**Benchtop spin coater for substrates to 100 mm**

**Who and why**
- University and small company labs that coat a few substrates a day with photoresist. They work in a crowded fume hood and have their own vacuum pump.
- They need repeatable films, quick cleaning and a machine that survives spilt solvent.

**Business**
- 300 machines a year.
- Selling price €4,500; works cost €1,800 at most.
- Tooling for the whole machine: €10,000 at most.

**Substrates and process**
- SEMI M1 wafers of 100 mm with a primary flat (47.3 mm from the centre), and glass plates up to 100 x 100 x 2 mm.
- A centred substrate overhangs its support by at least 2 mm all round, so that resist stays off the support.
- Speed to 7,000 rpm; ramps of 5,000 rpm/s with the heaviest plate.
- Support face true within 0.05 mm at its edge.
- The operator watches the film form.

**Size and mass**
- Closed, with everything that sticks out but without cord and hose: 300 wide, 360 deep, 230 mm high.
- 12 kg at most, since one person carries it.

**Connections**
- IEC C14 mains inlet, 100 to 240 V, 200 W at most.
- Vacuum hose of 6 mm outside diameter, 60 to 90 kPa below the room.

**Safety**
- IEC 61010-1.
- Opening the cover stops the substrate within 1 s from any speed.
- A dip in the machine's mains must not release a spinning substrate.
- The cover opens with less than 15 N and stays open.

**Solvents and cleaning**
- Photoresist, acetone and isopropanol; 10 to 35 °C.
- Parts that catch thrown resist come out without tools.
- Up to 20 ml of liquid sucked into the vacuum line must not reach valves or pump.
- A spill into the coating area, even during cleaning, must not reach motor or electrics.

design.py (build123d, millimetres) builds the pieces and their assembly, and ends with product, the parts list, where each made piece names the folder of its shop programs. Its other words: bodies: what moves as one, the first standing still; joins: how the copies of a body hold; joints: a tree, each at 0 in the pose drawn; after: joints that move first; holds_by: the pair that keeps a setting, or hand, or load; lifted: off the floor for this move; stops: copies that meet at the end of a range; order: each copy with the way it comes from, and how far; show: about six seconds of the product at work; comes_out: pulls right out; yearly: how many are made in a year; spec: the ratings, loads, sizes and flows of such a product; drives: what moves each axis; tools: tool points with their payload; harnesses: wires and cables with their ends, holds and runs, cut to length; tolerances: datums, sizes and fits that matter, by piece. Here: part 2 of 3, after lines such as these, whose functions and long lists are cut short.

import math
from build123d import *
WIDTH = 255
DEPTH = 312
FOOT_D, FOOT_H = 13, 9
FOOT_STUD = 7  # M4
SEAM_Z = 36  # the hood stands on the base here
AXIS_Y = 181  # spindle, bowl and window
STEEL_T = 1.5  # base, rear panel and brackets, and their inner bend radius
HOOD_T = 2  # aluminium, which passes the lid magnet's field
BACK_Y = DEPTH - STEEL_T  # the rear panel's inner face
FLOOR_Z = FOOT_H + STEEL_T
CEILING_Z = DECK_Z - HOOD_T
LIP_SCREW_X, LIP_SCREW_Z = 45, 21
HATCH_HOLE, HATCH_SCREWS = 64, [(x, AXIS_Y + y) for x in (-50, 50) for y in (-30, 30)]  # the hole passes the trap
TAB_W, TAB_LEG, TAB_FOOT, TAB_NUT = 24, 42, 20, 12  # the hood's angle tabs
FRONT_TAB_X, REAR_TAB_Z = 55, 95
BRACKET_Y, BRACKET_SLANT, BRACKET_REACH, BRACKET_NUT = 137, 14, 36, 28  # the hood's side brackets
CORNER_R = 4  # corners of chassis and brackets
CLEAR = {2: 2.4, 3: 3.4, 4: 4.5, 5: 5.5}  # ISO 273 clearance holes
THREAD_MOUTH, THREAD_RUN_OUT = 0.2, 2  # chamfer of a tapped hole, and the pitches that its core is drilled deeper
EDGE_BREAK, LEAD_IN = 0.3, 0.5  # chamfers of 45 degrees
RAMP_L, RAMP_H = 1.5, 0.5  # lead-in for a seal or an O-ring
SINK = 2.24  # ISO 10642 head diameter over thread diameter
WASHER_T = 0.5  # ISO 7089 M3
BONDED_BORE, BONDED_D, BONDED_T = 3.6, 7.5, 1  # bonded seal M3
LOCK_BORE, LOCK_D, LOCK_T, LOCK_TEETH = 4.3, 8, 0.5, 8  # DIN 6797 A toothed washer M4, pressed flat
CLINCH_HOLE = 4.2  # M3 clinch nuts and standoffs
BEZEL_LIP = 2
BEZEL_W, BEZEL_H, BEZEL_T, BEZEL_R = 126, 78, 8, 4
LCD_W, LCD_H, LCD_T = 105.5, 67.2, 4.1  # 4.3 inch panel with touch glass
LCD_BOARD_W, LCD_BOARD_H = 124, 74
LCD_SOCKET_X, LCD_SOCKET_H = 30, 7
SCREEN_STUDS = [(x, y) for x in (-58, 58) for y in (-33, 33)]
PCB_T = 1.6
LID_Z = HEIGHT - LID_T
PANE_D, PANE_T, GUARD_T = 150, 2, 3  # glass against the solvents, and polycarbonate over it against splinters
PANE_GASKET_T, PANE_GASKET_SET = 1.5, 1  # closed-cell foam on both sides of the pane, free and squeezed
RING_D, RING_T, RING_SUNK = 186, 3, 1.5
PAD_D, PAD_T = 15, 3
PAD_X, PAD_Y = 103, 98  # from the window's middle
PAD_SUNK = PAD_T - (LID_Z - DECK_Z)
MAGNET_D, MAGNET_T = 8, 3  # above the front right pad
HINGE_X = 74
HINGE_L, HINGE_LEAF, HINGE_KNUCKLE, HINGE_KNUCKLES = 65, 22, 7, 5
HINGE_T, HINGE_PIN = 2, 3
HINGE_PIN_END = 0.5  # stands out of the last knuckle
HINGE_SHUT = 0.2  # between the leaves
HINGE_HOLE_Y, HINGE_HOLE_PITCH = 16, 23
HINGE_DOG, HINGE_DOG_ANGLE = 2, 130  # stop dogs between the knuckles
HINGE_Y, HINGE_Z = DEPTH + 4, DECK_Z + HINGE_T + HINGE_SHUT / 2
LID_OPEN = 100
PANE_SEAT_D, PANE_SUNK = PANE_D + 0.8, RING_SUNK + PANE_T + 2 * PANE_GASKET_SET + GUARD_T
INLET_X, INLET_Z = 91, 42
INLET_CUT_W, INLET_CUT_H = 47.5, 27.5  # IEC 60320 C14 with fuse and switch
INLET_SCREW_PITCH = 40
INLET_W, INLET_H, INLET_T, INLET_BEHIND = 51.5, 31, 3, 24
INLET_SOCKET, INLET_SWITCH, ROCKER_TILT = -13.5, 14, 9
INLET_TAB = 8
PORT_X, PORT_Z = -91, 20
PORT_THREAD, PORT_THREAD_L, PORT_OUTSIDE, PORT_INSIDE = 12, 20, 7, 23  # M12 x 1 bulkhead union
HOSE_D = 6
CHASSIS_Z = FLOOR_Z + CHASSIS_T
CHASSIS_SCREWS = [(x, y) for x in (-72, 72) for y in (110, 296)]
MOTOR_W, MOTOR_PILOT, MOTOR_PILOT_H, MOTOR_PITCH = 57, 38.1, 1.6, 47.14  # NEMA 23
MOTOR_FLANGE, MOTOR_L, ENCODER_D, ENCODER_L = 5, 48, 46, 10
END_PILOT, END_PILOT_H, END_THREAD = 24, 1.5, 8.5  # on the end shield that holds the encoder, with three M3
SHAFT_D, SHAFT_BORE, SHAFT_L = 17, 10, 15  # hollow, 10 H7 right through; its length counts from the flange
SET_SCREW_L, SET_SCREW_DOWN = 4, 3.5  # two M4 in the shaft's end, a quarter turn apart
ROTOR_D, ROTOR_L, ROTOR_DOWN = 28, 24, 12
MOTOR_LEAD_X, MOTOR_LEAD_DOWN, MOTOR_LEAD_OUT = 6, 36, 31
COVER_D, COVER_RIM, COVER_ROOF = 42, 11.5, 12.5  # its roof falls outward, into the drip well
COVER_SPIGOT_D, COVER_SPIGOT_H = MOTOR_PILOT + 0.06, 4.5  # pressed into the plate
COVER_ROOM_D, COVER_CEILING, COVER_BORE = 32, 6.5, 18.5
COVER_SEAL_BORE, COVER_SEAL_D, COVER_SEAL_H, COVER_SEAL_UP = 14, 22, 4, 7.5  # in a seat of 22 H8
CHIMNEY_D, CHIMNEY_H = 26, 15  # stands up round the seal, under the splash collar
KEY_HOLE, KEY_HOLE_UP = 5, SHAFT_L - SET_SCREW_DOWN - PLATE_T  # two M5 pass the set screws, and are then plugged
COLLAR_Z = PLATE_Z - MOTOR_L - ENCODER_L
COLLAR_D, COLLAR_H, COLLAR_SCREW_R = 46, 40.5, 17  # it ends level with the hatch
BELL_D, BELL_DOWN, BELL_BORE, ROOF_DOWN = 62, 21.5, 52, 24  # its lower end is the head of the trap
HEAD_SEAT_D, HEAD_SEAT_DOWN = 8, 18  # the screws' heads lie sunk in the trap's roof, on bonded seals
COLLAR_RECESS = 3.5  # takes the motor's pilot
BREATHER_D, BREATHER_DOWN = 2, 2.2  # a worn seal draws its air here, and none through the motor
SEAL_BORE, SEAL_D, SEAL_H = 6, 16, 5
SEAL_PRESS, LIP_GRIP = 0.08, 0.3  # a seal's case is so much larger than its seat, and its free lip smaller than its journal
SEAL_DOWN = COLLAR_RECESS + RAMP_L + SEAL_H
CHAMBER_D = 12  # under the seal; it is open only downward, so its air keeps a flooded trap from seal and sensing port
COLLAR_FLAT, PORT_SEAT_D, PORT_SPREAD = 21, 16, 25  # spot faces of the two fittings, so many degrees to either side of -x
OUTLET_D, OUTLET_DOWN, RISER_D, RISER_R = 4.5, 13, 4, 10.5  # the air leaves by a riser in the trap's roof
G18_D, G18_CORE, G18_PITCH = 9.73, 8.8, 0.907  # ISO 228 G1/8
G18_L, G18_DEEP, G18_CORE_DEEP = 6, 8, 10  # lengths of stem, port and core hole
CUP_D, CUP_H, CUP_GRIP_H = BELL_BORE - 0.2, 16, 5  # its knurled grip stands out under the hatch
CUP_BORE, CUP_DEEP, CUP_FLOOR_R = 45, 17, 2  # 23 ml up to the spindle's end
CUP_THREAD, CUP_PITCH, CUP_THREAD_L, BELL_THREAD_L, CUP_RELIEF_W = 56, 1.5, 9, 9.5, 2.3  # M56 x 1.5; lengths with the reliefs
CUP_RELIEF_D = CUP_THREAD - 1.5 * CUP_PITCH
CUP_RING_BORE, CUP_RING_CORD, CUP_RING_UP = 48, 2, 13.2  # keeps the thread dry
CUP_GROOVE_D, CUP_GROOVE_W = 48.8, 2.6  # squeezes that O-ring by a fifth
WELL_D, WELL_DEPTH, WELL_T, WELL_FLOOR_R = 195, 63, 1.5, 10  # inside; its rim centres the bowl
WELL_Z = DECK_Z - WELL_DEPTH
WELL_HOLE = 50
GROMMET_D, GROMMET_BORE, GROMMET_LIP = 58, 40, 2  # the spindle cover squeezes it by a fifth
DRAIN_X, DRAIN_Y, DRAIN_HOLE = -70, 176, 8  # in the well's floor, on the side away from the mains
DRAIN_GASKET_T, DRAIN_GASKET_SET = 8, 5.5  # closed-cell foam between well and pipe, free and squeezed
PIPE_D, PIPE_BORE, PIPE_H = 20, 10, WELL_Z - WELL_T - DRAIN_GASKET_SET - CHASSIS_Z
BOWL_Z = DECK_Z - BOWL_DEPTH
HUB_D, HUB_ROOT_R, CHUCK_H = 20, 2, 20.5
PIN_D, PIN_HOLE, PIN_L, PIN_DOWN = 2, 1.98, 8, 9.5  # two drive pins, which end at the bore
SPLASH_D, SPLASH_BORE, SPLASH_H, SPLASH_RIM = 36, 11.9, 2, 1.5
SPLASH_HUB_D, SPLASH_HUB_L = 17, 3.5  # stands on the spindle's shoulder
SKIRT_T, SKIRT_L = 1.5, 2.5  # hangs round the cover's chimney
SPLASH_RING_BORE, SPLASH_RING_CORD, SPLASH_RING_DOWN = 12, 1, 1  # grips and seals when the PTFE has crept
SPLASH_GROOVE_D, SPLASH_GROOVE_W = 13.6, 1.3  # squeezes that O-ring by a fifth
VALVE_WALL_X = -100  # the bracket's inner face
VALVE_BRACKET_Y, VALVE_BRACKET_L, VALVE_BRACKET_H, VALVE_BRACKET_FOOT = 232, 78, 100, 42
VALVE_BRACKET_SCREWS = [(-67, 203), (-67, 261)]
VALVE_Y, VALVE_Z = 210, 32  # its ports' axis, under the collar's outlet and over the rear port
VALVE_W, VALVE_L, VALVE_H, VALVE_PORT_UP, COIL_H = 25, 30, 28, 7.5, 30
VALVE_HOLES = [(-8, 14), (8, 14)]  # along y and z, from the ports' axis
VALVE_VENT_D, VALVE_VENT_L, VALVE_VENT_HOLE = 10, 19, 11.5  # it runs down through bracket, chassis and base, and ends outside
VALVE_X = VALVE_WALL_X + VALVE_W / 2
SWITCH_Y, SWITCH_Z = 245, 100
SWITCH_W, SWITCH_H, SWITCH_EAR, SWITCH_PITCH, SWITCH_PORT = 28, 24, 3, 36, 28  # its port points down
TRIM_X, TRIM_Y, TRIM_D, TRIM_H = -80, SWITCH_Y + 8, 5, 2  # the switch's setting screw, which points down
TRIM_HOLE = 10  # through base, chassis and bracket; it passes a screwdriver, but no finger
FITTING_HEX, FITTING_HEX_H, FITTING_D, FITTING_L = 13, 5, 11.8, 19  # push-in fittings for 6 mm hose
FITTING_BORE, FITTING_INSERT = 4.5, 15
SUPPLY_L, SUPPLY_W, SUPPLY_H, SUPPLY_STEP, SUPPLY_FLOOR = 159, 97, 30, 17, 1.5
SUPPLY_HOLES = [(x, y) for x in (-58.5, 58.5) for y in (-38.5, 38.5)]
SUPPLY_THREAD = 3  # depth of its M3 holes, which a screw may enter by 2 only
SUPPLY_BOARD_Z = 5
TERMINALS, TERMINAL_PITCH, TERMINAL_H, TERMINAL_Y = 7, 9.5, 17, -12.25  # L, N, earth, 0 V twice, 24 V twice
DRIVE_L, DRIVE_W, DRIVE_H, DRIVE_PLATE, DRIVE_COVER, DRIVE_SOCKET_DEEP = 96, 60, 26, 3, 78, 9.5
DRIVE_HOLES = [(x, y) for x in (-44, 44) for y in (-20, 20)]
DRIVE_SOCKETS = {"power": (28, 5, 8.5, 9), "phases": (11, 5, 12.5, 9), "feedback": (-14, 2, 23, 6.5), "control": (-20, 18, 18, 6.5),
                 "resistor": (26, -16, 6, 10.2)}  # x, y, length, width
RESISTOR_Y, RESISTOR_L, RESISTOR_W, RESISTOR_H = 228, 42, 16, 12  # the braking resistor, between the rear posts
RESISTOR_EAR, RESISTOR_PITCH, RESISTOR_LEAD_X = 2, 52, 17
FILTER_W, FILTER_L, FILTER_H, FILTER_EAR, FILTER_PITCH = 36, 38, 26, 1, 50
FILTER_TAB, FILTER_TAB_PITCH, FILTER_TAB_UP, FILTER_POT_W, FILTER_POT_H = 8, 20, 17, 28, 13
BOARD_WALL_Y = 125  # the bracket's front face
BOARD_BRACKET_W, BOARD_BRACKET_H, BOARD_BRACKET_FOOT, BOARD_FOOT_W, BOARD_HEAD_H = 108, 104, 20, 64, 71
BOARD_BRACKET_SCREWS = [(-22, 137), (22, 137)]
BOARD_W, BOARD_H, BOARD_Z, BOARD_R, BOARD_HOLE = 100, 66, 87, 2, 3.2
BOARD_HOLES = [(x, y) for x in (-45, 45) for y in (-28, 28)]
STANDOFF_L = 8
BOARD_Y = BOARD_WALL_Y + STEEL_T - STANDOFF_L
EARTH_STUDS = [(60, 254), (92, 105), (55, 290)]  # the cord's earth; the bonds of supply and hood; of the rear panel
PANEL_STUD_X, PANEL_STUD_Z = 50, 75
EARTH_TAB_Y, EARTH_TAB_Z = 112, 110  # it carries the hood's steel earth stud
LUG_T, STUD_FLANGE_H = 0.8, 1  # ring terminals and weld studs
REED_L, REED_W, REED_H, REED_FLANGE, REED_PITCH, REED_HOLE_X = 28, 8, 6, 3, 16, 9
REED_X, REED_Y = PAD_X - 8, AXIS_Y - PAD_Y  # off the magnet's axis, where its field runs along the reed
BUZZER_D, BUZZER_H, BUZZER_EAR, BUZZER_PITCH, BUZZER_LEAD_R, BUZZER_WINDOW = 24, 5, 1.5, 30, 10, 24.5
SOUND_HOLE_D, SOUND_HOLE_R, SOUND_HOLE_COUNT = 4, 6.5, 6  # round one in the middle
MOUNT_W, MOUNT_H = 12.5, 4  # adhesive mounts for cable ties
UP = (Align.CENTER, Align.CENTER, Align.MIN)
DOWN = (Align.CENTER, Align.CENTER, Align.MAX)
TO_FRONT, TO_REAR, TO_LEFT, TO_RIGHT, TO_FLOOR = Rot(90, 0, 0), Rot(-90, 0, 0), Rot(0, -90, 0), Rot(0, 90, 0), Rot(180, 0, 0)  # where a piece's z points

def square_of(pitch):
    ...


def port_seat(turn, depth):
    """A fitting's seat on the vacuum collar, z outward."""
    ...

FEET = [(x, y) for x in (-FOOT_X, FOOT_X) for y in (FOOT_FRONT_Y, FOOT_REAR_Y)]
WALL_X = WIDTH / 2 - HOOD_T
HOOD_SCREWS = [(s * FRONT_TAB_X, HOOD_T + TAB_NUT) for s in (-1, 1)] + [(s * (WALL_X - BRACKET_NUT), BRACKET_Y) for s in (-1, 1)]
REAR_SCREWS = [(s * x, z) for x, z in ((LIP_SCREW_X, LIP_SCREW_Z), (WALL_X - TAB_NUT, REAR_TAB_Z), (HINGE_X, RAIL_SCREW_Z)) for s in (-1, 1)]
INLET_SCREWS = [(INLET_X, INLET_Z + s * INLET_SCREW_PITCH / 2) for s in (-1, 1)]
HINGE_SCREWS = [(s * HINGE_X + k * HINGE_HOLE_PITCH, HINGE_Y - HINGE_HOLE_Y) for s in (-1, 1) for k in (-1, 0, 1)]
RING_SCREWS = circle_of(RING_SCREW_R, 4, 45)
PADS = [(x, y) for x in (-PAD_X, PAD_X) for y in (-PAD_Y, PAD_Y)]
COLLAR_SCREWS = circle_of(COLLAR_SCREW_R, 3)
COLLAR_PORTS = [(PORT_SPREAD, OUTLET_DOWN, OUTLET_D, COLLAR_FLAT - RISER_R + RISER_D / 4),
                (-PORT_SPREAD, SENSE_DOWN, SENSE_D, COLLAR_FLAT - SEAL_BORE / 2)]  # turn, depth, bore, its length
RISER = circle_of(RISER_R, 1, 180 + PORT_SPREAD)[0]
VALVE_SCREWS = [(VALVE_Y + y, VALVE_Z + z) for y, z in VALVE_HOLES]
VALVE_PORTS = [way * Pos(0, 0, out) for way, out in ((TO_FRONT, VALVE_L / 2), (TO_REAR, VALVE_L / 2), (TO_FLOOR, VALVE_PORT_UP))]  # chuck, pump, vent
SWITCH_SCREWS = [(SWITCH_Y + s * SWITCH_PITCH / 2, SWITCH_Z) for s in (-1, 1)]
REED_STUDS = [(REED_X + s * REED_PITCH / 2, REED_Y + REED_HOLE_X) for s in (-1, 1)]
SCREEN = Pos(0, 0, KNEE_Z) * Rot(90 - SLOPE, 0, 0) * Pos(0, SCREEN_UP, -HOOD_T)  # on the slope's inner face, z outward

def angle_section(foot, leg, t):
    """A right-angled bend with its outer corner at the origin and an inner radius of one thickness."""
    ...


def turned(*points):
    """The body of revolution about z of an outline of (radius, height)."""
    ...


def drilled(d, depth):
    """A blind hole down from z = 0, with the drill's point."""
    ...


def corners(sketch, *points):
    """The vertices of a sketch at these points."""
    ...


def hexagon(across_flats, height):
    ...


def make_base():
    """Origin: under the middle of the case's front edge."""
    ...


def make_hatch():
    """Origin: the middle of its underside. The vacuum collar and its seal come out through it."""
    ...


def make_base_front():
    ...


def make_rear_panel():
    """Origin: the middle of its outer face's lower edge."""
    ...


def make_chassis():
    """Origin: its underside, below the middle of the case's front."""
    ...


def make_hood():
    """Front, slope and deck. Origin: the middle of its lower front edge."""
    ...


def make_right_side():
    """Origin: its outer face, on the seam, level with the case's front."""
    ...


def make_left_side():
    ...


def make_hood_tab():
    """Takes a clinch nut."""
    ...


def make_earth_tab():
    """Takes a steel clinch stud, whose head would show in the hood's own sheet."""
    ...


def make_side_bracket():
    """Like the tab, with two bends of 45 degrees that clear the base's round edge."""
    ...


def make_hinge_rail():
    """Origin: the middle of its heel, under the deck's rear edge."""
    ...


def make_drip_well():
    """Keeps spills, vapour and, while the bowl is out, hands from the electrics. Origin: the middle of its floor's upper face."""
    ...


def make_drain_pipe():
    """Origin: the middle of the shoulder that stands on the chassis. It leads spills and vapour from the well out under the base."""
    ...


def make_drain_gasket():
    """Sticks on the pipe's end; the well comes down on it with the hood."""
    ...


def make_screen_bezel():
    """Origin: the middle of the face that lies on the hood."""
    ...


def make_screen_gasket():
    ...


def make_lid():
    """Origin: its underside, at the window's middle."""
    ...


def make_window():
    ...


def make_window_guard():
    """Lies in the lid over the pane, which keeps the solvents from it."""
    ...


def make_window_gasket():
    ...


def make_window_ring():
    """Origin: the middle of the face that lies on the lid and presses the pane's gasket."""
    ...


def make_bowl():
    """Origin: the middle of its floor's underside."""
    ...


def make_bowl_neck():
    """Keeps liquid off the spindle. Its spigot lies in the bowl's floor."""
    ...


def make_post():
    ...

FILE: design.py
def make_spindle_cover():
    """Origin: the middle of the face that stands on the motor plate. With its seal and the grommet it closes the drip well over the motor."""
    body, spigot, room, chimney, seat, bore = COVER_D / 2, COVER_SPIGOT_D / 2, COVER_ROOM_D / 2, CHIMNEY_D / 2, COVER_SEAL_D / 2, COVER_BORE / 2
    with BuildPart() as cover:
        with BuildSketch(Plane.XZ) as section:
            Polygon((room, -COVER_SPIGOT_H), (spigot, -COVER_SPIGOT_H), (spigot, 0), (body, 0), (body, COVER_RIM), (chimney, COVER_ROOF),
                    (chimney, CHIMNEY_H), (seat + RAMP_H, CHIMNEY_H), (seat, CHIMNEY_H - RAMP_L),  # lead-in for the seal
                    (seat, COVER_SEAL_UP), (bore, COVER_SEAL_UP), (bore, COVER_CEILING), (room, COVER_CEILING), align=None)
            chamfer(corners(section, (spigot, -COVER_SPIGOT_H)), LEAD_IN)
            chamfer(corners(section, (body, COVER_RIM)), (COVER_D - GROMMET_BORE) / 2)  # lead-in for the grommet
            chamfer(corners(section, (chimney, CHIMNEY_H)), EDGE_BREAK)
        revolve(axis=Axis.Z)
        with Locations(*[Pos(0, 0, KEY_HOLE_UP) * way for way in (TO_FRONT, TO_LEFT)]):
            Cylinder(KEY_HOLE / 2, COVER_D, align=UP, mode=Mode.SUBTRACT)  # M5
    return cover.part


def make_splash_collar():
    """Origin: the middle of its disc's underside. The disc throws drops off; at rest they fall from its skirt, outside the cover's chimney."""
    bore, hub, rim = SPLASH_BORE / 2, SPLASH_HUB_D / 2, SPLASH_D / 2
    with BuildPart() as collar:
        with BuildSketch(Plane.XZ) as section:
            Polygon((bore, -SPLASH_HUB_L), (hub, -SPLASH_HUB_L), (hub, 0), (rim - SKIRT_T, 0), (rim - SKIRT_T, -SKIRT_L), (rim, -SKIRT_L),
                    (rim, SPLASH_RIM), (HUB_D / 2, SPLASH_H), (bore, SPLASH_H), align=None)
            chamfer(corners(section, (bore, -SPLASH_HUB_L), (hub, -SPLASH_HUB_L)), EDGE_BREAK)
            with Locations((0, -SPLASH_RING_DOWN)):
                Rectangle(SPLASH_GROOVE_D, SPLASH_GROOVE_W, mode=Mode.SUBTRACT)
        revolve(axis=Axis.Z)
    return collar.part


def make_vacuum_collar():
    """Origin: the middle of the face that lies under the motor. It carries the seal, and its bell takes the trap's cup."""
    body, recess, seal, chamber = COLLAR_D / 2, END_PILOT / 2, SEAL_D / 2, CHAMBER_D / 2
    bell, bore, mouth, step = BELL_D / 2, BELL_BORE / 2, CUP_THREAD / 2, BELL_THREAD_L - COLLAR_H
    with BuildPart() as collar:
        with BuildSketch(Plane.XZ) as section:
            Polygon((chamber, -ROOF_DOWN), (bore, -ROOF_DOWN), (bore, step + RAMP_L), (bore + RAMP_H, step),  # lead-in for the cup's O-ring
                    (mouth, step), (mouth, -COLLAR_H), (bell, -COLLAR_H), (bell, -BELL_DOWN), (body, -BELL_DOWN),
                    (body, 0), (recess, 0), (recess, -COLLAR_RECESS),
                    (seal + RAMP_H, -COLLAR_RECESS), (seal, SEAL_H - SEAL_DOWN), (seal, -SEAL_DOWN), (chamber, -SEAL_DOWN), align=None)  # the seal's seat
            chamfer(corners(section, (bell, -COLLAR_H), (bell, -BELL_DOWN), (body, 0), (recess, 0)), EDGE_BREAK)
        revolve(axis=Axis.Z)
        for turn, depth, bore, length in COLLAR_PORTS:
            with Locations(port_seat(turn, depth)):
                Cylinder(PORT_SEAT_D / 2, COLLAR_D, align=UP, mode=Mode.SUBTRACT)
                CounterSinkHole(G18_D / 2, G18_D / 2 + THREAD_MOUTH, G18_DEEP, counter_sink_angle=90)  # G1/8
                Hole(G18_CORE / 2, G18_CORE_DEEP)
                add(drilled(bore, length), mode=Mode.SUBTRACT)
        with Locations(Pos(0, 0, -BREATHER_DOWN) * TO_FRONT):
            Cylinder(BREATHER_D / 2, COLLAR_D, align=UP, mode=Mode.SUBTRACT)
        with Locations(Pos(*RISER, -ROOF_DOWN) * TO_FLOOR):
            add(drilled(RISER_D, ROOF_DOWN - OUTLET_DOWN), mode=Mode.SUBTRACT)
        with Locations(*[Pos(x, y, -ROOF_DOWN) * TO_FLOOR for x, y in COLLAR_SCREWS]):
            CounterBoreHole(CLEAR[3] / 2, HEAD_SEAT_D / 2, ROOF_DOWN - HEAD_SEAT_DOWN)
    return collar.part


def make_trap_cup():
    """Origin: the middle of the shoulder that seats on the collar. It keeps what the chuck swallows from the valve, and unscrews by hand."""
    grip, relief, crest, wall, bore, floor = BELL_D / 2, CUP_RELIEF_D / 2, CUP_THREAD / 2, CUP_D / 2, CUP_BORE / 2, CUP_H - CUP_DEEP
    with BuildPart() as cup:
        with BuildSketch(Plane.XZ) as section:
            Polygon((0, -CUP_GRIP_H), (grip, -CUP_GRIP_H), (grip, 0), (relief, 0), (relief, CUP_RELIEF_W), (crest, CUP_RELIEF_W),
                    (crest, CUP_THREAD_L), (wall, CUP_THREAD_L), (wall, CUP_H), (bore, CUP_H), (bore, floor), (0, floor), align=None)
            fillet(corners(section, (bore, floor)), CUP_FLOOR_R)
            chamfer(corners(section, (grip, -CUP_GRIP_H), (wall, CUP_H)), LEAD_IN)
            chamfer(corners(section, (crest, CUP_THREAD_L)), crest - relief)
            with Locations((wall, CUP_RING_UP)):
                Rectangle(CUP_D - CUP_GROOVE_D, CUP_GROOVE_W, mode=Mode.SUBTRACT)
        revolve(axis=Axis.Z)
    return cup.part


# ================================================================ brackets and board
def make_valve_bracket():
    """Origin: the middle of its heel; the foot points along x."""
    heel = VALVE_WALL_X - STEEL_T
    with BuildPart() as bracket:
        with BuildSketch(Plane.XZ):
            add(angle_section(VALVE_BRACKET_FOOT, VALVE_BRACKET_H, STEEL_T))
        extrude(amount=VALVE_BRACKET_L / 2, both=True)
        fillet(bracket.edges().filter_by(Axis.X).group_by(Axis.Z)[-1], CORNER_R)
        with Locations(*[(x - heel, y - VALVE_BRACKET_Y) for x, y in VALVE_BRACKET_SCREWS]):
            Hole(CLEAR[4] / 2)
        with Locations((TRIM_X - heel, TRIM_Y - VALVE_BRACKET_Y)):
            Hole(TRIM_HOLE / 2)
        with Locations((VALVE_X - heel, VALVE_Y - VALVE_BRACKET_Y)):
            Hole(VALVE_VENT_HOLE / 2)
        with Locations(*[Pos(0, y - VALVE_BRACKET_Y, z - CHASSIS_Z) * Rot(0, 90, 0) for y, z in VALVE_SCREWS + SWITCH_SCREWS]):
            Hole(CLINCH_HOLE / 2)
    return bracket.part


def make_board_bracket():
    """Origin: the middle of its heel; the foot points along y, between the front posts."""
    with BuildPart() as bracket:
        with BuildSketch(Plane.YZ):
            add(angle_section(BOARD_BRACKET_FOOT, BOARD_BRACKET_H, STEEL_T))
        extrude(amount=BOARD_FOOT_W / 2, both=True)
        with BuildSketch(Plane.XZ):
            with Locations((0, BOARD_BRACKET_H)):
                RectangleRounded(BOARD_BRACKET_W, BOARD_HEAD_H, CORNER_R, align=(Align.CENTER, Align.MAX))
        extrude(amount=-STEEL_T)
        with Locations(*[(x, y - BOARD_WALL_Y) for x, y in BOARD_BRACKET_SCREWS]):
            Hole(CLEAR[4] / 2)
        with Locations(*[Pos(x, 0, BOARD_Z + z - CHASSIS_Z) * Rot(90, 0, 0) for x, z in BOARD_HOLES]):
            Hole(CLINCH_HOLE / 2)
    return bracket.part


def make_control_board():
    with BuildPart() as board:
        with BuildSketch():
            RectangleRounded(BOARD_W, BOARD_H, BOARD_R)
        extrude(amount=PCB_T)
        with Locations(*BOARD_HOLES):
            Hole(BOARD_HOLE / 2)
    return board.part


# ================================================================ bought units
def make_motor_case():
    """Origin: the middle of its flange's face."""
    with BuildPart() as case:
        with BuildSketch():
            RectangleRounded(MOTOR_W, MOTOR_W, 5)
        extrude(amount=-MOTOR_FLANGE)
        with Locations(*square_of(MOTOR_PITCH)):
            Hole(CLEAR[4] / 2)
        Cylinder(MOTOR_W / 2 - 0.5, MOTOR_L, align=DOWN)
        Cylinder(ENCODER_D / 2, MOTOR_L + ENCODER_L, align=DOWN)
        Cylinder(MOTOR_PILOT / 2 - 0.015, MOTOR_PILOT_H, align=UP)
        Cylinder(END_PILOT / 2 - 0.015, MOTOR_L + ENCODER_L + END_PILOT_H, align=DOWN)
        with Locations(*[(x, y, -MOTOR_L - ENCODER_L) for x, y in COLLAR_SCREWS]):
            Cylinder(3 / 2, END_THREAD, align=UP, mode=Mode.SUBTRACT)  # M3
        with Locations((0, MOTOR_LEAD_OUT, -MOTOR_LEAD_DOWN)):
            Box(4 * MOTOR_LEAD_X, 10, 10, align=(Align.CENTER, Align.MAX, Align.CENTER))  # the leads' outlet
        Hole(SHAFT_D / 2 + 0.03)
        with Locations((0, 0, 0.5 - ROTOR_DOWN)):
            Cylinder(ROTOR_D / 2 + 0.5, ROTOR_L + 1, align=DOWN, mode=Mode.SUBTRACT)
    return case.part


def make_motor_shaft():
    with BuildPart() as shaft:
        with Locations((0, 0, SHAFT_L)):
            Cylinder(SHAFT_D / 2, SHAFT_L + MOTOR_L + ENCODER_L + END_PILOT_H, align=DOWN)
        with Locations((0, 0, -ROTOR_DOWN)):
            Cylinder(ROTOR_D / 2, ROTOR_L, align=DOWN)
        with Locations((0, 0, SHAFT_L)):
            CounterSinkHole(SHAFT_BORE / 2, SHAFT_BORE / 2 + EDGE_BREAK, counter_sink_angle=90)
        with Locations(*[Pos(0, 0, SHAFT_L - SET_SCREW_DOWN) * way for way in (TO_FRONT, TO_LEFT)]):
            Cylinder(4 / 2, SHAFT_D, align=UP, mode=Mode.SUBTRACT)  # M4
    return shaft.part


def make_ring(bore, outside, height):
    """A washer or a standoff."""
    with BuildPart() as ring:
        Cylinder(outside / 2, height, align=UP)
        Hole(bore / 2)
    return ring.part


def make_lip_seal(bore, seat, high):
    """Its back lies on z = 0; its lip points up, toward what it keeps out."""
    r, out = (bore - LIP_GRIP) / 2, (seat + SEAL_PRESS) / 2
    return turned((r + 0.8, 0), (out, 0), (out, high), (out - 1.5, high), (out - 1.5, 1.5), (r + 1.6, 1.5), (r + 0.8, high - 0.5), (r, high - 0.5), (r, high - 2))


def make_o_ring(bore, cord):
    with BuildPart() as ring:
        Torus((bore + cord) / 2, cord / 2)
    return ring.part


def make_pin(d, length):
    """A dowel, or a disc magnet."""
    with BuildPart() as pin:
        Cylinder(d / 2, length, align=UP)
        chamfer(pin.edges().filter_by(GeomType.CIRCLE), 0.2)
    return pin.part


def hinge_leaf(side, knuckles):
    """One leaf, shut, with its knuckles. The pin lies along x; side is -1 for the lower leaf."""
    pitch = HINGE_L / HINGE_KNUCKLES
    free = HINGE_KNUCKLE / 2 + 0.3
    with BuildPart() as leaf:
        with BuildSketch(Plane.XY.offset(side * HINGE_SHUT / 2)) as outline:
            with Locations((0, -(HINGE_LEAF + free) / 2)):
                Rectangle(HINGE_L, HINGE_LEAF - free)
            fillet(outline.vertices().group_by(Axis.Y)[0], 2.5)
            with Locations(*[((k + 0.5) * pitch - HINGE_L / 2, -free) for k in knuckles]):
                Rectangle(pitch - 0.1, 3)
        extrude(amount=side * HINGE_T)
        with Locations(*[Pos((k + 0.5) * pitch - HINGE_L / 2) * Rot(0, 90, 0) for k in knuckles]):
            Cylinder(HINGE_KNUCKLE / 2, pitch - 0.1)
        with Locations(*[Pos(k * HINGE_HOLE_PITCH, -HINGE_HOLE_Y, side * HINGE_SHUT / 2) * Rot(90 + side * 90, 0, 0) for k in (-1, 0, 1)]):
            CounterSinkHole(CLEAR[3] / 2, SINK * 3 / 2, counter_sink_angle=90)
    return leaf.part


def hinge_dogs(sweep_angle, play):
    """Sectors at both ends of the moving knuckles: the stop dogs, or the notches in which they run."""
    pitch = HINGE_L / HINGE_KNUCKLES
    with BuildPart() as dogs:
        with BuildSketch():
            with Locations(*[(s * pitch, -HINGE_PIN / 2 + play) for s in (-1, 1)]):
                Rectangle(pitch + 2 * (HINGE_DOG + play), (HINGE_KNUCKLE - HINGE_PIN) / 2 + 2 * play, align=(Align.CENTER, Align.MAX))
        revolve(axis=-Axis.X, revolution_arc=sweep_angle)
    return dogs.part


def make_hinge_fixed_leaf():
    with BuildPart() as leaf:
        add(hinge_leaf(-1, range(0, HINGE_KNUCKLES, 2)))
        add(hinge_dogs(HINGE_DOG_ANGLE + LID_OPEN, 0.05), mode=Mode.SUBTRACT)
        Cylinder(HINGE_PIN / 2, HINGE_L + 2 * HINGE_PIN_END, rotation=(0, 90, 0))
    return leaf.part


def make_hinge_moving_leaf():
    with BuildPart() as leaf:
        add(hinge_leaf(1, range(1, HINGE_KNUCKLES, 2)))
        add(hinge_dogs(HINGE_DOG_ANGLE, 0))
        Cylinder(HINGE_PIN / 2 + 0.03, HINGE_L, rotation=(0, 90, 0), mode=Mode.SUBTRACT)
    return leaf.part


def make_lid_pad():
    with BuildPart() as pad:
        Cylinder(PAD_D / 2, PAD_T, align=DOWN)
        fillet(pad.edges().group_by(Axis.Z)[0], 1.2)
    return pad.part


def make_well_grommet():
    """Origin: on the sheet's upper face."""
    bore, groove, rim, under = GROMMET_BORE / 2, WELL_HOLE / 2, GROMMET_D / 2, -WELL_T - GROMMET_LIP
    with BuildPart() as grommet:
        with BuildSketch(Plane.XZ) as section:
            Polygon((bore, under), (rim, under), (rim, -WELL_T), (groove, -WELL_T), (groove, 0), (rim, 0), (rim, GROMMET_LIP), (bore, GROMMET_LIP), align=None)
            fillet(corners(section, *[(r, z) for r in (bore, rim) for z in (under, GROMMET_LIP)]), GROMMET_LIP / 2)
        revolve(axis=Axis.Z)
    return grommet.part


def make_foot():
    with BuildPart() as foot:
        Cylinder(FOOT_D / 2, FOOT_H, align=DOWN)
        fillet(foot.edges().group_by(Axis.Z)[0], 0.8)
        Cylinder(4 / 2, FOOT_STUD, align=UP)
    return foot.part


def make_screen_glass():
    """Origin, as of the screen's board: the middle of the board's front face."""
    with BuildPart() as glass:
        with BuildSketch():
            RectangleRounded(LCD_W, LCD_H, 1)
        extrude(amount=LCD_T)
    return glass.part


def make_screen_board():
    with BuildPart() as board:
        with BuildSketch():
            RectangleRounded(LCD_BOARD_W, LCD_BOARD_H, 3)
        extrude(amount=-PCB_T)
        with Locations(*SCREEN_STUDS):
            Hole(CLEAR[3] / 2)
        with Locations((-15, 0, -PCB_T)):
            Box(40, 32, 3, align=DOWN)  # screening can over its processor
        with Locations((LCD_SOCKET_X, 0, -PCB_T)):
            Box(13.9, 7.3, LCD_SOCKET_H, align=DOWN)
        with Locations((LCD_SOCKET_X, 0, -PCB_T - LCD_SOCKET_H)):
            Box(12.5, 5.9, 5.2, align=UP, mode=Mode.SUBTRACT)
    return board.part


def make_reed_switch():
    """Origin: over the reed, on the face that lies under the deck."""
    with BuildPart() as switch:
        Box(REED_L, REED_W, REED_H, align=DOWN)
        Box(REED_L, REED_HOLE_X + 5, REED_FLANGE, align=(Align.CENTER, Align.MIN, Align.MAX))
        with Locations(*[(s * REED_PITCH / 2, REED_HOLE_X) for s in (-1, 1)]):
            CounterBoreHole(CLEAR[3] / 2, 5 / 2, 1.2)
    return switch.part


def make_buzzer():
    """Origin: its middle, level with the underside of its ears. It sounds downward."""
    with BuildPart() as buzzer:
        with BuildSketch():
            SlotCenterToCenter(BUZZER_PITCH, 5)
        extrude(amount=BUZZER_EAR)
        with Locations((0, 0, BUZZER_EAR - BUZZER_H)):
            Cylinder(BUZZER_D / 2, BUZZER_H, align=UP)
            Cylinder(SOUND_HOLE_D / 2, BUZZER_H / 2, align=UP, mode=Mode.SUBTRACT)
        with GridLocations(BUZZER_PITCH, 0, 2, 1):
            Hole(CLEAR[2] / 2)
    return buzzer.part


def make_mains_inlet():
    """Origin: the middle of the cut-out, on the panel's outer face; the cord comes from +z, the switch lies at +x."""
    pins = [(INLET_SOCKET - 2, -7), (INLET_SOCKET - 2, 7), (INLET_SOCKET + 2, 0)]
    with BuildPart() as inlet:
        with BuildSketch() as flange:
            lug = INLET_SCREW_PITCH / 2 + 5.5
            Polygon((-INLET_W / 2, -INLET_H / 2), (0, -lug), (INLET_W / 2, -INLET_H / 2), (INLET_W / 2, INLET_H / 2), (0, lug), (-INLET_W / 2, INLET_H / 2), align=None)
            fillet(flange.vertices(), 3)
        extrude(amount=INLET_T)
        with BuildSketch():
            RectangleRounded(INLET_CUT_W - 0.4, INLET_CUT_H - 0.4, 2.3)
        extrude(amount=-INLET_BEHIND)
        with BuildSketch(Plane.XY.offset(INLET_T)):
            with Locations((INLET_SOCKET, 0)):
                Polygon((-8.3, -12.3), (3.3, -12.3), (8.3, -7.3), (8.3, 7.3), (3.3, 12.3), (-8.3, 12.3), align=None)
        extrude(amount=-16.5, mode=Mode.SUBTRACT)
        with Locations(*[(x, y, INLET_T - 1.5) for x, y in pins]):
            Box(4, 2, 15, align=DOWN)
        with Locations(*[(x, y, -INLET_BEHIND) for x, y in pins + [(INLET_SWITCH + x, y) for x in (-3.5, 3.5) for y in (-4, 4)]]):
            Box(4.8, 0.8, INLET_TAB, align=DOWN)
        with Locations((INLET_SWITCH, 0, INLET_T)):
            Box(13, 19.2, 9, align=DOWN, mode=Mode.SUBTRACT)  # the rocker's well
        with Locations(*[(0, s * INLET_SCREW_PITCH / 2, INLET_T) for s in (-1, 1)]):
            CounterSinkHole(CLEAR[3] / 2, SINK * 3 / 2, counter_sink_angle=90)
        with BuildSketch(Plane.XY.offset(INLET_T)):  # the fuse drawer's seam and notch
            Rectangle(8, 24)
            Rectangle(7, 23, mode=Mode.SUBTRACT)
            with Locations((-3, 0)):
                Rectangle(2, 7)
        extrude(amount=-1.5, mode=Mode.SUBTRACT)
    return inlet.part


def make_mains_rocker():
    """Origin: its pivot, along x."""
    with BuildPart() as rocker:
        with BuildSketch(Plane.YZ):
            Polygon((-8.8, 3.2), (-8.2, -3), (8.2, -3), (8.8, 3.2), (0, 1.8), align=None)
        extrude(amount=6.3, both=True)
    return rocker.part


def make_filter_can():
    with BuildPart() as can:
        with BuildSketch():
            RectangleRounded(FILTER_W, FILTER_L, 3)
        extrude(amount=FILTER_H)
        with BuildSketch():
            SlotCenterToCenter(FILTER_PITCH, 10, rotation=90)
        extrude(amount=FILTER_EAR)
        with GridLocations(0, FILTER_PITCH, 1, 2):
            Hole(CLEAR[3] / 2)
        with Locations((0, 0, FILTER_TAB_UP)):
            Box(FILTER_POT_W, FILTER_L, FILTER_POT_H, mode=Mode.SUBTRACT)
    return can.part


def make_filter_insert():
    """The potting, which holds choke and capacitors off the can."""
    with BuildPart() as insert:
        with Locations((0, 0, FILTER_TAB_UP)):
            Box(FILTER_POT_W, FILTER_L + 1, FILTER_POT_H)
            with GridLocations(FILTER_TAB_PITCH, 0, 2, 1):
                add(make_filter_conductor(), mode=Mode.SUBTRACT)
    return insert.part


def make_filter_conductor():
    """One pole's way through the filter, from tab to tab."""
    with BuildPart() as conductor:
        Box(0.8, FILTER_L + 2 * FILTER_TAB, 6.3)
    return conductor.part


def supply_board():
    """The end of the power supply's board, which ends level with its case and carries the terminals."""
    with BuildPart() as board:
        with Locations((SUPPLY_L / 2 - 1.5 * SUPPLY_STEP, TERMINAL_Y, SUPPLY_BOARD_Z)):
            Box(SUPPLY_STEP, TERMINALS * TERMINAL_PITCH, PCB_T, align=UP)
        with Locations((SUPPLY_L / 2 - 2 * SUPPLY_STEP, 0, SUPPLY_BOARD_Z)):
            Box(SUPPLY_STEP, SUPPLY_W - 2 * SUPPLY_FLOOR, PCB_T, align=UP)
    return board.part


def make_power_supply():
    """Origin: the middle of its underside; the terminals lie at +x."""
    edge, board = SUPPLY_L / 2 - SUPPLY_STEP, supply_board()
    with BuildPart() as supply:
        Box(SUPPLY_L, SUPPLY_W, SUPPLY_FLOOR, align=UP)
        with Locations((-SUPPLY_STEP / 2, 0)):
            Box(SUPPLY_L - SUPPLY_STEP, SUPPLY_W, SUPPLY_H, align=UP)
        with Locations(Pos(edge, SUPPLY_W / 2 - 5, SUPPLY_H / 2) * Rot(0, 90, 0)):
            Cylinder(2.5, 4, align=UP)  # trims the voltage
        with Locations((-SUPPLY_STEP / 2, 0, SUPPLY_H)):
            with GridLocations(8, 8, 16, 10):
                Cylinder(2.5, 2, mode=Mode.SUBTRACT)  # vents
        with Locations(*SUPPLY_HOLES):
            Cylinder(3 / 2, SUPPLY_THREAD, align=UP, mode=Mode.SUBTRACT)
        add(board, mode=Mode.SUBTRACT)
    return supply.part


def make_supply_terminals():
    middle, board = (SUPPLY_L - SUPPLY_STEP) / 2, supply_board()
    with BuildPart() as block:
        with Locations((middle - 1, TERMINAL_Y, SUPPLY_FLOOR)):
            Box(SUPPLY_STEP - 2, TERMINALS * TERMINAL_PITCH, TERMINAL_H - SUPPLY_FLOOR, align=UP)
            with GridLocations(0, TERMINAL_PITCH, 1, TERMINALS + 1):
                Box(SUPPLY_STEP - 2, 1.5, TERMINAL_H + 6.5, align=UP)  # barriers
        with Locations((middle, TERMINAL_Y, TERMINAL_H)):
            with GridLocations(0, TERMINAL_PITCH, 1, TERMINALS):
                Cylinder(3.3, 2.5, align=UP)  # screws
        add(board)
    return block.part


def make_servo_drive():
    with BuildPart() as drive:
        Box(DRIVE_COVER, DRIVE_W, DRIVE_H, align=UP)
        fillet(drive.edges().group_by(Axis.Z)[-1].filter_by(Axis.Y), 2)
        Box(DRIVE_L, DRIVE_W, DRIVE_PLATE, align=UP)
        with Locations(*DRIVE_HOLES):
            Hole(CLEAR[3] / 2)
        for x, y, length, width in DRIVE_SOCKETS.values():
            with Locations((x, y, DRIVE_H)):
                Box(length, width, DRIVE_SOCKET_DEEP, align=DOWN, mode=Mode.SUBTRACT)
    return drive.part

def make_braking_resistor():
    with BuildPart() as resistor:
        Box(RESISTOR_L, RESISTOR_W, RESISTOR_H, align=UP)
        chamfer(resistor.edges().group_by(Axis.Z)[-1].filter_by(Axis.X), 2)
        with BuildSketch():
            RectangleRounded(RESISTOR_PITCH + 8, RESISTOR_W, 2)
        extrude(amount=RESISTOR_EAR)
        with GridLocations(RESISTOR_PITCH, 0, 2, 1):
            Hole(CLEAR[3] / 2)
    return resistor.part


def make_valve_body():
    """Origin: between its ports. The pump's lies at +y, the chuck's at -y, and the vent's underneath."""
    with BuildPart() as body:
        with Locations((0, 0, -VALVE_PORT_UP)):
            Box(VALVE_W, VALVE_L, VALVE_H, align=UP)
        with Locations(*VALVE_PORTS):
            Hole(G18_D / 2, G18_DEEP)
        with Locations(*[Pos(0, y, z) * Rot(0, 90, 0) for y, z in VALVE_HOLES]):
            Hole(CLEAR[3] / 2)
    return body.part


def make_valve_vent():
    """Origin: under its hexagon; the G1/8 stem points down. It is open only at its far end, where the gauze lies."""
    with BuildPart() as vent:
        add(hexagon(FITTING_HEX, FITTING_HEX_H))
        Cylinder(G18_D / 2, G18_L, align=DOWN)
        Cylinder(VALVE_VENT_D / 2, VALVE_VENT_L, align=UP)
        with Locations((0, 0, VALVE_VENT_L)):
            CounterBoreHole(FITTING_BORE / 2, VALVE_VENT_D / 2 - 1, 1)
    return vent.part


def make_valve_coil():
    with BuildPart() as coil:
        with BuildSketch():
            RectangleRounded(VALVE_W - 3, VALVE_L - 2, 3)
        extrude(amount=COIL_H)
        with Locations((0, 0, COIL_H)):
            add(hexagon(14, 4))
    return coil.part


def make_vacuum_switch():
    """Origin: the middle of its back; the hose and the setting screw lie at +x."""
    with BuildPart() as switch:
        with BuildSketch():
            RectangleRounded(SWITCH_W, SWITCH_W, 3)
        extrude(amount=SWITCH_H)
        with BuildSketch():
            SlotCenterToCenter(SWITCH_PITCH, 9, rotation=90)
        extrude(amount=SWITCH_EAR)
        with GridLocations(0, SWITCH_PITCH, 1, 2):
            Hole(CLEAR[3] / 2)
        with Locations(Pos(0, 0, SWITCH_H / 2) * TO_RIGHT):
            add(hose_socket(SWITCH_PORT))
            with Locations((0, 0, SWITCH_PORT)):
                Hole(HOSE_D / 2 + 0.1, FITTING_INSERT)
        with Locations(Pos(SWITCH_W / 2 + TRIM_H, TRIM_Y - SWITCH_Y, TRIM_X - VALVE_WALL_X) * Rot(0, 90, 0)):
            Cylinder(TRIM_D / 2, TRIM_H, align=DOWN)
            Box(TRIM_D, 0.8, TRIM_H / 2, align=DOWN, mode=Mode.SUBTRACT)
    return switch.part


def hose_socket(length):
    """The outside of a push-in socket along z, with its release collar."""
    r = FITTING_D / 2
    return turned((0, 0), (r, 0), (r, length - 3), (r - 0.5, length - 2.5), (4, length - 2.5), (4, length - 1.4), (5, length - 1.4), (5, length), (0, length))


def make_straight_fitting():
    """Origin: under its hexagon; the G1/8 stem points down."""
    with BuildPart() as fitting:
        add(hexagon(FITTING_HEX, FITTING_HEX_H))
        Cylinder(G18_D / 2, G18_L, align=DOWN)
        add(hose_socket(FITTING_L))
        Hole(FITTING_BORE / 2)
        with Locations((0, 0, FITTING_L)):
            Hole(HOSE_D / 2 + 0.1, FITTING_INSERT)
    return fitting.part


def make_vacuum_port():
    """Origin: under its hexagon, on the panel's outer face."""
    with BuildPart() as port:
        add(hexagon(14, 3))
        Cylinder(PORT_THREAD / 2, PORT_THREAD_L, align=DOWN)
        add(hose_socket(PORT_OUTSIDE))
        add(hose_socket(PORT_INSIDE), rotation=(180, 0, 0))
        Hole(FITTING_BORE / 2)
        with Locations(Pos(0, 0, PORT_OUTSIDE), Pos(0, 0, -PORT_INSIDE) * Rot(180, 0, 0)):
            Hole(HOSE_D / 2 + 0.1, FITTING_INSERT - 1)
    return port.part


def make_tie_mount():
    """The bundle lies along y on its bridge."""
    with BuildPart() as mount:
        Box(MOUNT_W, MOUNT_W, 1, align=UP)
        Box(5, 8, MOUNT_H, align=UP)
        with Locations((0, 0, 1)):
            Box(MOUNT_W, 4, MOUNT_H - 2.2, align=UP, mode=Mode.SUBTRACT)
    return mount.part


# ================================================================ fasteners
def shank(d, length):
    tip = 0.12 * d
    return turned((0, 0), (0, -length), (d / 2 - tip, -length), (d / 2, tip - length), (d / 2, 0))


def make_button_screw(d, length):
    """ISO 7380."""
    head, high, key = {3: (5.7, 1.65, 2), 4: (7.6, 2.2, 2.5)}[d]
    with BuildPart() as screw:
        with BuildSketch(Plane.XZ):
            with BuildLine():
                Polyline((0.62 * key, high), (0, high), (0, 0), (head / 2, 0), (head / 2, 0.15 * high))
                RadiusArc((head / 2, 0.15 * high), (0.62 * key, high), -0.6 * head)
            make_face()
        revolve(axis=Axis.Z)
        add(shank(d, length))
        with Locations((0, 0, 0.4 * high)):
            add(hexagon(key, high), mode=Mode.SUBTRACT)
    return screw.part


def make_cap_screw(d, length):
    """ISO 4762."""
    head, key = {2: (3.8, 1.5), 3: (5.5, 2.5), 4: (7, 3), 5: (8.5, 4)}[d]
    with BuildPart() as screw:
        Cylinder(head / 2, d, align=UP)
        chamfer(screw.edges().group_by(Axis.Z)[-1], 0.1 * d)
        add(shank(d, length))
        with Locations((0, 0, 0.45 * d)):
            add(hexagon(key, d), mode=Mode.SUBTRACT)
    return screw.part


def make_countersunk_screw(d, length):
    """ISO 10642."""
    with BuildPart() as screw:
        Cone(d / 2, SINK * d / 2, (SINK - 1) * d / 2, align=DOWN)
        add(shank(d, length))
        add(hexagon({3: 2, 5: 3}[d], -0.44 * d), mode=Mode.SUBTRACT)
    return screw.part


def make_thumb_screw(d, length):
    """DIN 653, with a low knurled head."""
    head, high = {3: (12, 2.5)}[d]
    with BuildPart() as screw:
        Cylinder(head / 2, high, align=UP)
        chamfer(screw.edges().filter_by(GeomType.CIRCLE), EDGE_BREAK)
        add(shank(d, length))
    return screw.part


def make_set_screw(d):
    """ISO 4026."""
    with BuildPart() as screw:
        add(shank(d, SET_SCREW_L))
        add(hexagon(d / 2, -1.5), mode=Mode.SUBTRACT)
    return screw.part


def make_nut(d, across_flats, height):
    corner = 0.6 * across_flats
    bevel = (corner - across_flats / 2) * math.tan(math.radians(30))
    with BuildPart() as nut:
        add(hexagon(across_flats, height))
        add(turned((d / 2, 0), (0.48 * across_flats, 0), (corner, bevel), (corner, height - bevel), (0.48 * across_flats, height), (d / 2, height)), mode=Mode.INTERSECT)
    return nut.part


def make_lock_nut():
    """ISO 10511 M3."""
    with BuildPart() as nut:
        add(make_ring(3, 5.2, 4))
        chamfer(nut.faces().sort_by(Axis.Z)[-1].outer_wire().edges(), 0.4)
        add(make_nut(3, 5.5, 2.4))
    return nut.part


def make_toothed_washer():
    """Locks an earth joint, and bites through paint and oxide."""
    with BuildPart() as washer:
        add(make_ring(LOCK_BORE, LOCK_D, LOCK_T))
        with PolarLocations(LOCK_D / 2, LOCK_TEETH):
            Box(2, 1.2, LOCK_T, align=UP, mode=Mode.SUBTRACT)
    return washer.part


def make_clinch_nut():
    with BuildPart() as nut:
        Cylinder(6.3 / 2, 1.5, align=UP)
        Cylinder(CLINCH_HOLE / 2, 0.9, align=DOWN)
        Hole(3 / 2)
    return nut.part


def make_stud(d, length, flange=0):
    """A clinch stud or, with a flange, an ISO 13918 weld stud."""
    with BuildPart() as stud:
        add(shank(d, length), rotation=(180, 0, 0))
        if flange:
            Cylinder(flange / 2, STUD_FLANGE_H, align=UP)
    return stud.part


# ================================================================ assembly
LID = Pos(0, AXIS_Y, LID_Z)
COLLAR = Pos(0, AXIS_Y, COLLAR_Z)
INLET = Pos(INLET_X, DEPTH, INLET_Z) * TO_REAR
VALVE = Pos(VALVE_X, VALVE_Y, VALVE_Z)
COIL = VALVE * Pos(0, 0, VALVE_H - VALVE_PORT_UP)
FITTING_SEATS = [*[COLLAR * port_seat(turn, depth) for turn, depth, *_ in COLLAR_PORTS], *[VALVE * port for port in VALVE_PORTS[:2]]]
BOARD = Pos(0, BOARD_Y, BOARD_Z) * TO_FRONT
EARTH_TAB = Pos(WALL_X, EARTH_TAB_Y, EARTH_TAB_Z) * Rot(0, 0, 180)
HOOD_STUD = EARTH_TAB * Pos(TAB_NUT, 0, HOOD_T) * TO_FLOOR
PANEL_STUD = Pos(PANEL_STUD_X, BACK_Y, PANEL_STUD_Z) * TO_FRONT
LUG_SEATS = [*[Pos(x, y, CHASSIS_Z + LOCK_T) for x, y in EARTH_STUDS], HOOD_STUD * Pos(0, 0, HOOD_T + LOCK_T)]  # on aluminium a lug lies on a toothed washer
EARTH_SEATS = [*LUG_SEATS[:-1], PANEL_STUD * Pos(0, 0, STUD_FLANGE_H), LUG_SEATS[-1]]

if __name__ == "__main__":
    tab, side_bracket, post, foot, pad = make_hood_tab(), make_side_bracket(), make_post(), make_foot(), make_lid_pad()
    fixed_leaf, moving_leaf, mount = make_hinge_fixed_leaf(), make_hinge_moving_leaf(), make_tie_mount()
    clinch, standoff, set_screw, plug = make_clinch_nut(), make_ring(3, CLINCH_HOLE, STANDOFF_L), make_set_screw(4), make_set_screw(KEY_HOLE)
    drive_pin, bonded_seal = make_pin(PIN_D, PIN_L), make_ring(BONDED_BORE, BONDED_D, BONDED_T)
    nut_m3, nut_m4, washer_m3 = make_lock_nut(), make_nut(4, 7, 3.2), make_ring(3.2, 7, WASHER_T)
    button = {size: make_button_screw(*size) for size in ((3, 6), (3, 8), (3, 12), (4, 6), (4, 8))}
    cap = {size: make_cap_screw(*size) for size in ((2, 6), (3, 25), (3, 30), (4, 12), (5, 16))}
    sunk = {size: make_countersunk_screw(*size) for size in ((3, 6), (3, 8), (3, 10), (5, 16))}
    screen_stud, reed_stud, earth_stud = make_stud(3, 16, 4.5), make_stud(3, 8, 4.5), make_stud(4, 12)
    straight_fitting, toothed_washer, window_gasket = make_straight_fitting(), make_toothed_washer(), make_window_gasket()
    thumb_screw = make_thumb_screw(3, 8)

    assembly = Compound(children=[
        Pos(0, 0, FOOT_H) * make_base(),  # Base-1
        Pos(0, 0, FOOT_H) * make_base_front(),  # Base front-1
        *[Pos(s * LIP_SCREW_X, BACK_Y - STEEL_T, LIP_SCREW_Z) * TO_FRONT * clinch for s in (-1, 1)],  # Base nut
        *[Pos(x, y, FOOT_H) * foot for x, y in FEET],  # Foot
        Pos(0, 0, FLOOR_Z) * make_chassis(),  # Chassis-1
        *[Pos(x, y, FOOT_H) * TO_FLOOR * toothed_washer for x, y in CHASSIS_SCREWS],  # Chassis washer
        *[Pos(x, y, FOOT_H - LOCK_T) * TO_FLOOR * button[4, 6] for x, y in CHASSIS_SCREWS],  # Chassis screw
        Pos(0, AXIS_Y, FOOT_H) * make_hatch(),  # Hatch-1
        *[Pos(x, y, FOOT_H) * TO_FLOOR * toothed_washer for x, y in HATCH_SCREWS],  # Hatch washer
        *[Pos(x, y, FOOT_H - LOCK_T) * TO_FLOOR * button[4, 8] for x, y in HATCH_SCREWS],  # Hatch screw
        Pos(DRAIN_X, DRAIN_Y, CHASSIS_Z) * make_drain_pipe(),  # Drain pipe-1
        Pos(DRAIN_X, DRAIN_Y, CHASSIS_Z + PIPE_H - (DRAIN_GASKET_T - DRAIN_GASKET_SET) / 2) * make_drain_gasket(),  # Drain gasket-1

        Pos(0, DEPTH, FOOT_H) * make_rear_panel(),  # Rear panel-1
        *[Pos(x, DEPTH, z) * TO_REAR * button[3, 6] for x, z in REAR_SCREWS],  # Rear screw
        INLET * make_mains_inlet(),  # Mains inlet-1
        INLET * Pos(INLET_SWITCH, 0, INLET_T - 1) * Rot(-ROCKER_TILT, 0, 0) * make_mains_rocker(),  # Mains rocker-1
        *[Pos(x, BACK_Y, z) * TO_FRONT * clinch for x, z in INLET_SCREWS],  # Inlet nut
        *[Pos(x, DEPTH + INLET_T, z) * TO_REAR * sunk[3, 8] for x, z in INLET_SCREWS],  # Inlet screw
        Pos(PORT_X, DEPTH, PORT_Z) * TO_REAR * make_vacuum_port(),  # Vacuum port-1
        Pos(PORT_X, BACK_Y, PORT_Z) * TO_FRONT * make_nut(PORT_THREAD, 15, 2.5),  # Port nut-1

        Pos(0, 0, SEAM_Z) * make_hood(),  # Hood-1
        Pos(-WIDTH / 2, 0, SEAM_Z) * make_left_side(),  # Left side-1
        Pos(WIDTH / 2, 0, SEAM_Z) * make_right_side(),  # Right side-1
        Pos(0, BACK_Y, CEILING_Z) * make_hinge_rail(),  # Hinge rail-1
        Pos(0, AXIS_Y, WELL_Z) * make_drip_well(),  # Drip well-1
        Pos(0, AXIS_Y, WELL_Z) * make_well_grommet(),  # Well grommet-1
        *[Pos(s * FRONT_TAB_X, HOOD_T, CHASSIS_Z) * Rot(0, 0, 90) * tab for s in (-1, 1)],  # Hood tab
        *[Pos(s * WALL_X, BACK_Y, REAR_TAB_Z) * TO_FRONT * Rot(0, 0, 90 + s * 90) * tab for s in (-1, 1)],  # Hood tab
        *[Pos(s * WALL_X, BRACKET_Y, CHASSIS_Z) * Rot(0, 0, 90 + s * 90) * side_bracket for s in (-1, 1)],  # Side bracket
        *[Pos(x, y, CHASSIS_Z + HOOD_T) * clinch for x, y in HOOD_SCREWS],  # Hood nut
        *[Pos(s * (WALL_X - TAB_NUT), BACK_Y - HOOD_T, REAR_TAB_Z) * TO_FRONT * clinch for s in (-1, 1)],  # Hood nut
        *[Pos(x, y, FOOT_H) * TO_FLOOR * button[3, 12] for x, y in HOOD_SCREWS],  # Hood screw
        EARTH_TAB * make_earth_tab(),  # Earth tab-1
        HOOD_STUD * earth_stud,  # Hood earth stud-1

        *[SCREEN * Pos(x, y) * TO_FLOOR * screen_stud for x, y in SCREEN_STUDS],  # Screen stud
        SCREEN * make_screen_bezel(),  # Screen bezel-1
        SCREEN * Pos(0, 0, -BEZEL_LIP) * make_screen_gasket(),  # Screen gasket-1
        SCREEN * Pos(0, 0, -BEZEL_T) * make_screen_glass(),  # Screen glass-1
        SCREEN * Pos(0, 0, -BEZEL_T) * make_screen_board(),  # Screen board-1
        *[SCREEN * Pos(x, y, -BEZEL_T - PCB_T) * TO_FLOOR * washer_m3 for x, y in SCREEN_STUDS],  # Screen washer
        *[SCREEN * Pos(x, y, -BEZEL_T - PCB_T - WASHER_T) * TO_FLOOR * nut_m3 for x, y in SCREEN_STUDS],  # Screen nut
        *[Pos(x, y, CEILING_Z) * TO_FLOOR * reed_stud for x, y in REED_STUDS],  # Reed stud
        Pos(REED_X, REED_Y, CEILING_Z) * make_reed_switch(),  # Reed switch-1
        *[Pos(x, y, CEILING_Z - REED_FLANGE) * TO_FLOOR * nut_m3 for x, y in REED_STUDS],  # Reed nut

        LID * make_lid(),  # Lid-1
        LID * Pos(0, 0, PANE_SUNK - GUARD_T) * make_window_guard(),  # Window guard-1
        *[LID * Pos(0, 0, z) * window_gasket for z in (PANE_SUNK - GUARD_T - PANE_GASKET_T, RING_SUNK)],  # Window gasket
        LID * Pos(0, 0, RING_SUNK + PANE_GASKET_SET) * make_window(),  # Window-1
        LID * Pos(0, 0, RING_SUNK) * TO_FLOOR * make_window_ring(),  # Window ring-1
        *[LID * Pos(x, y, RING_SUNK - RING_T) * TO_FLOOR * thumb_screw for x, y in RING_SCREWS],  # Ring screw
        LID * Pos(PAD_X, -PAD_Y, PAD_SUNK) * make_pin(MAGNET_D, MAGNET_T),  # Lid magnet-1
        *[LID * Pos(x, y, PAD_SUNK) * pad for x, y in PADS],  # Lid pad
        *[Pos(s * HINGE_X, HINGE_Y, HINGE_Z) * fixed_leaf for s in (-1, 1)],  # Hinge fixed leaf
        *[Pos(s * HINGE_X, HINGE_Y, HINGE_Z) * moving_leaf for s in (-1, 1)],  # Hinge moving leaf
        *[Pos(x, y, HINGE_Z - HINGE_SHUT / 2) * sunk[3, 10] for x, y in HINGE_SCREWS],  # Deck hinge screw
        *[Pos(x, y, HINGE_Z + HINGE_SHUT / 2) * TO_FLOOR * sunk[3, 6] for x, y in HINGE_SCREWS],  # Lid hinge screw

        Pos(0, AXIS_Y, BOWL_Z) * make_bowl(),  # Bowl-1
        Pos(0, AXIS_Y, BOWL_Z) * make_bowl_neck(),  # Bowl neck-1
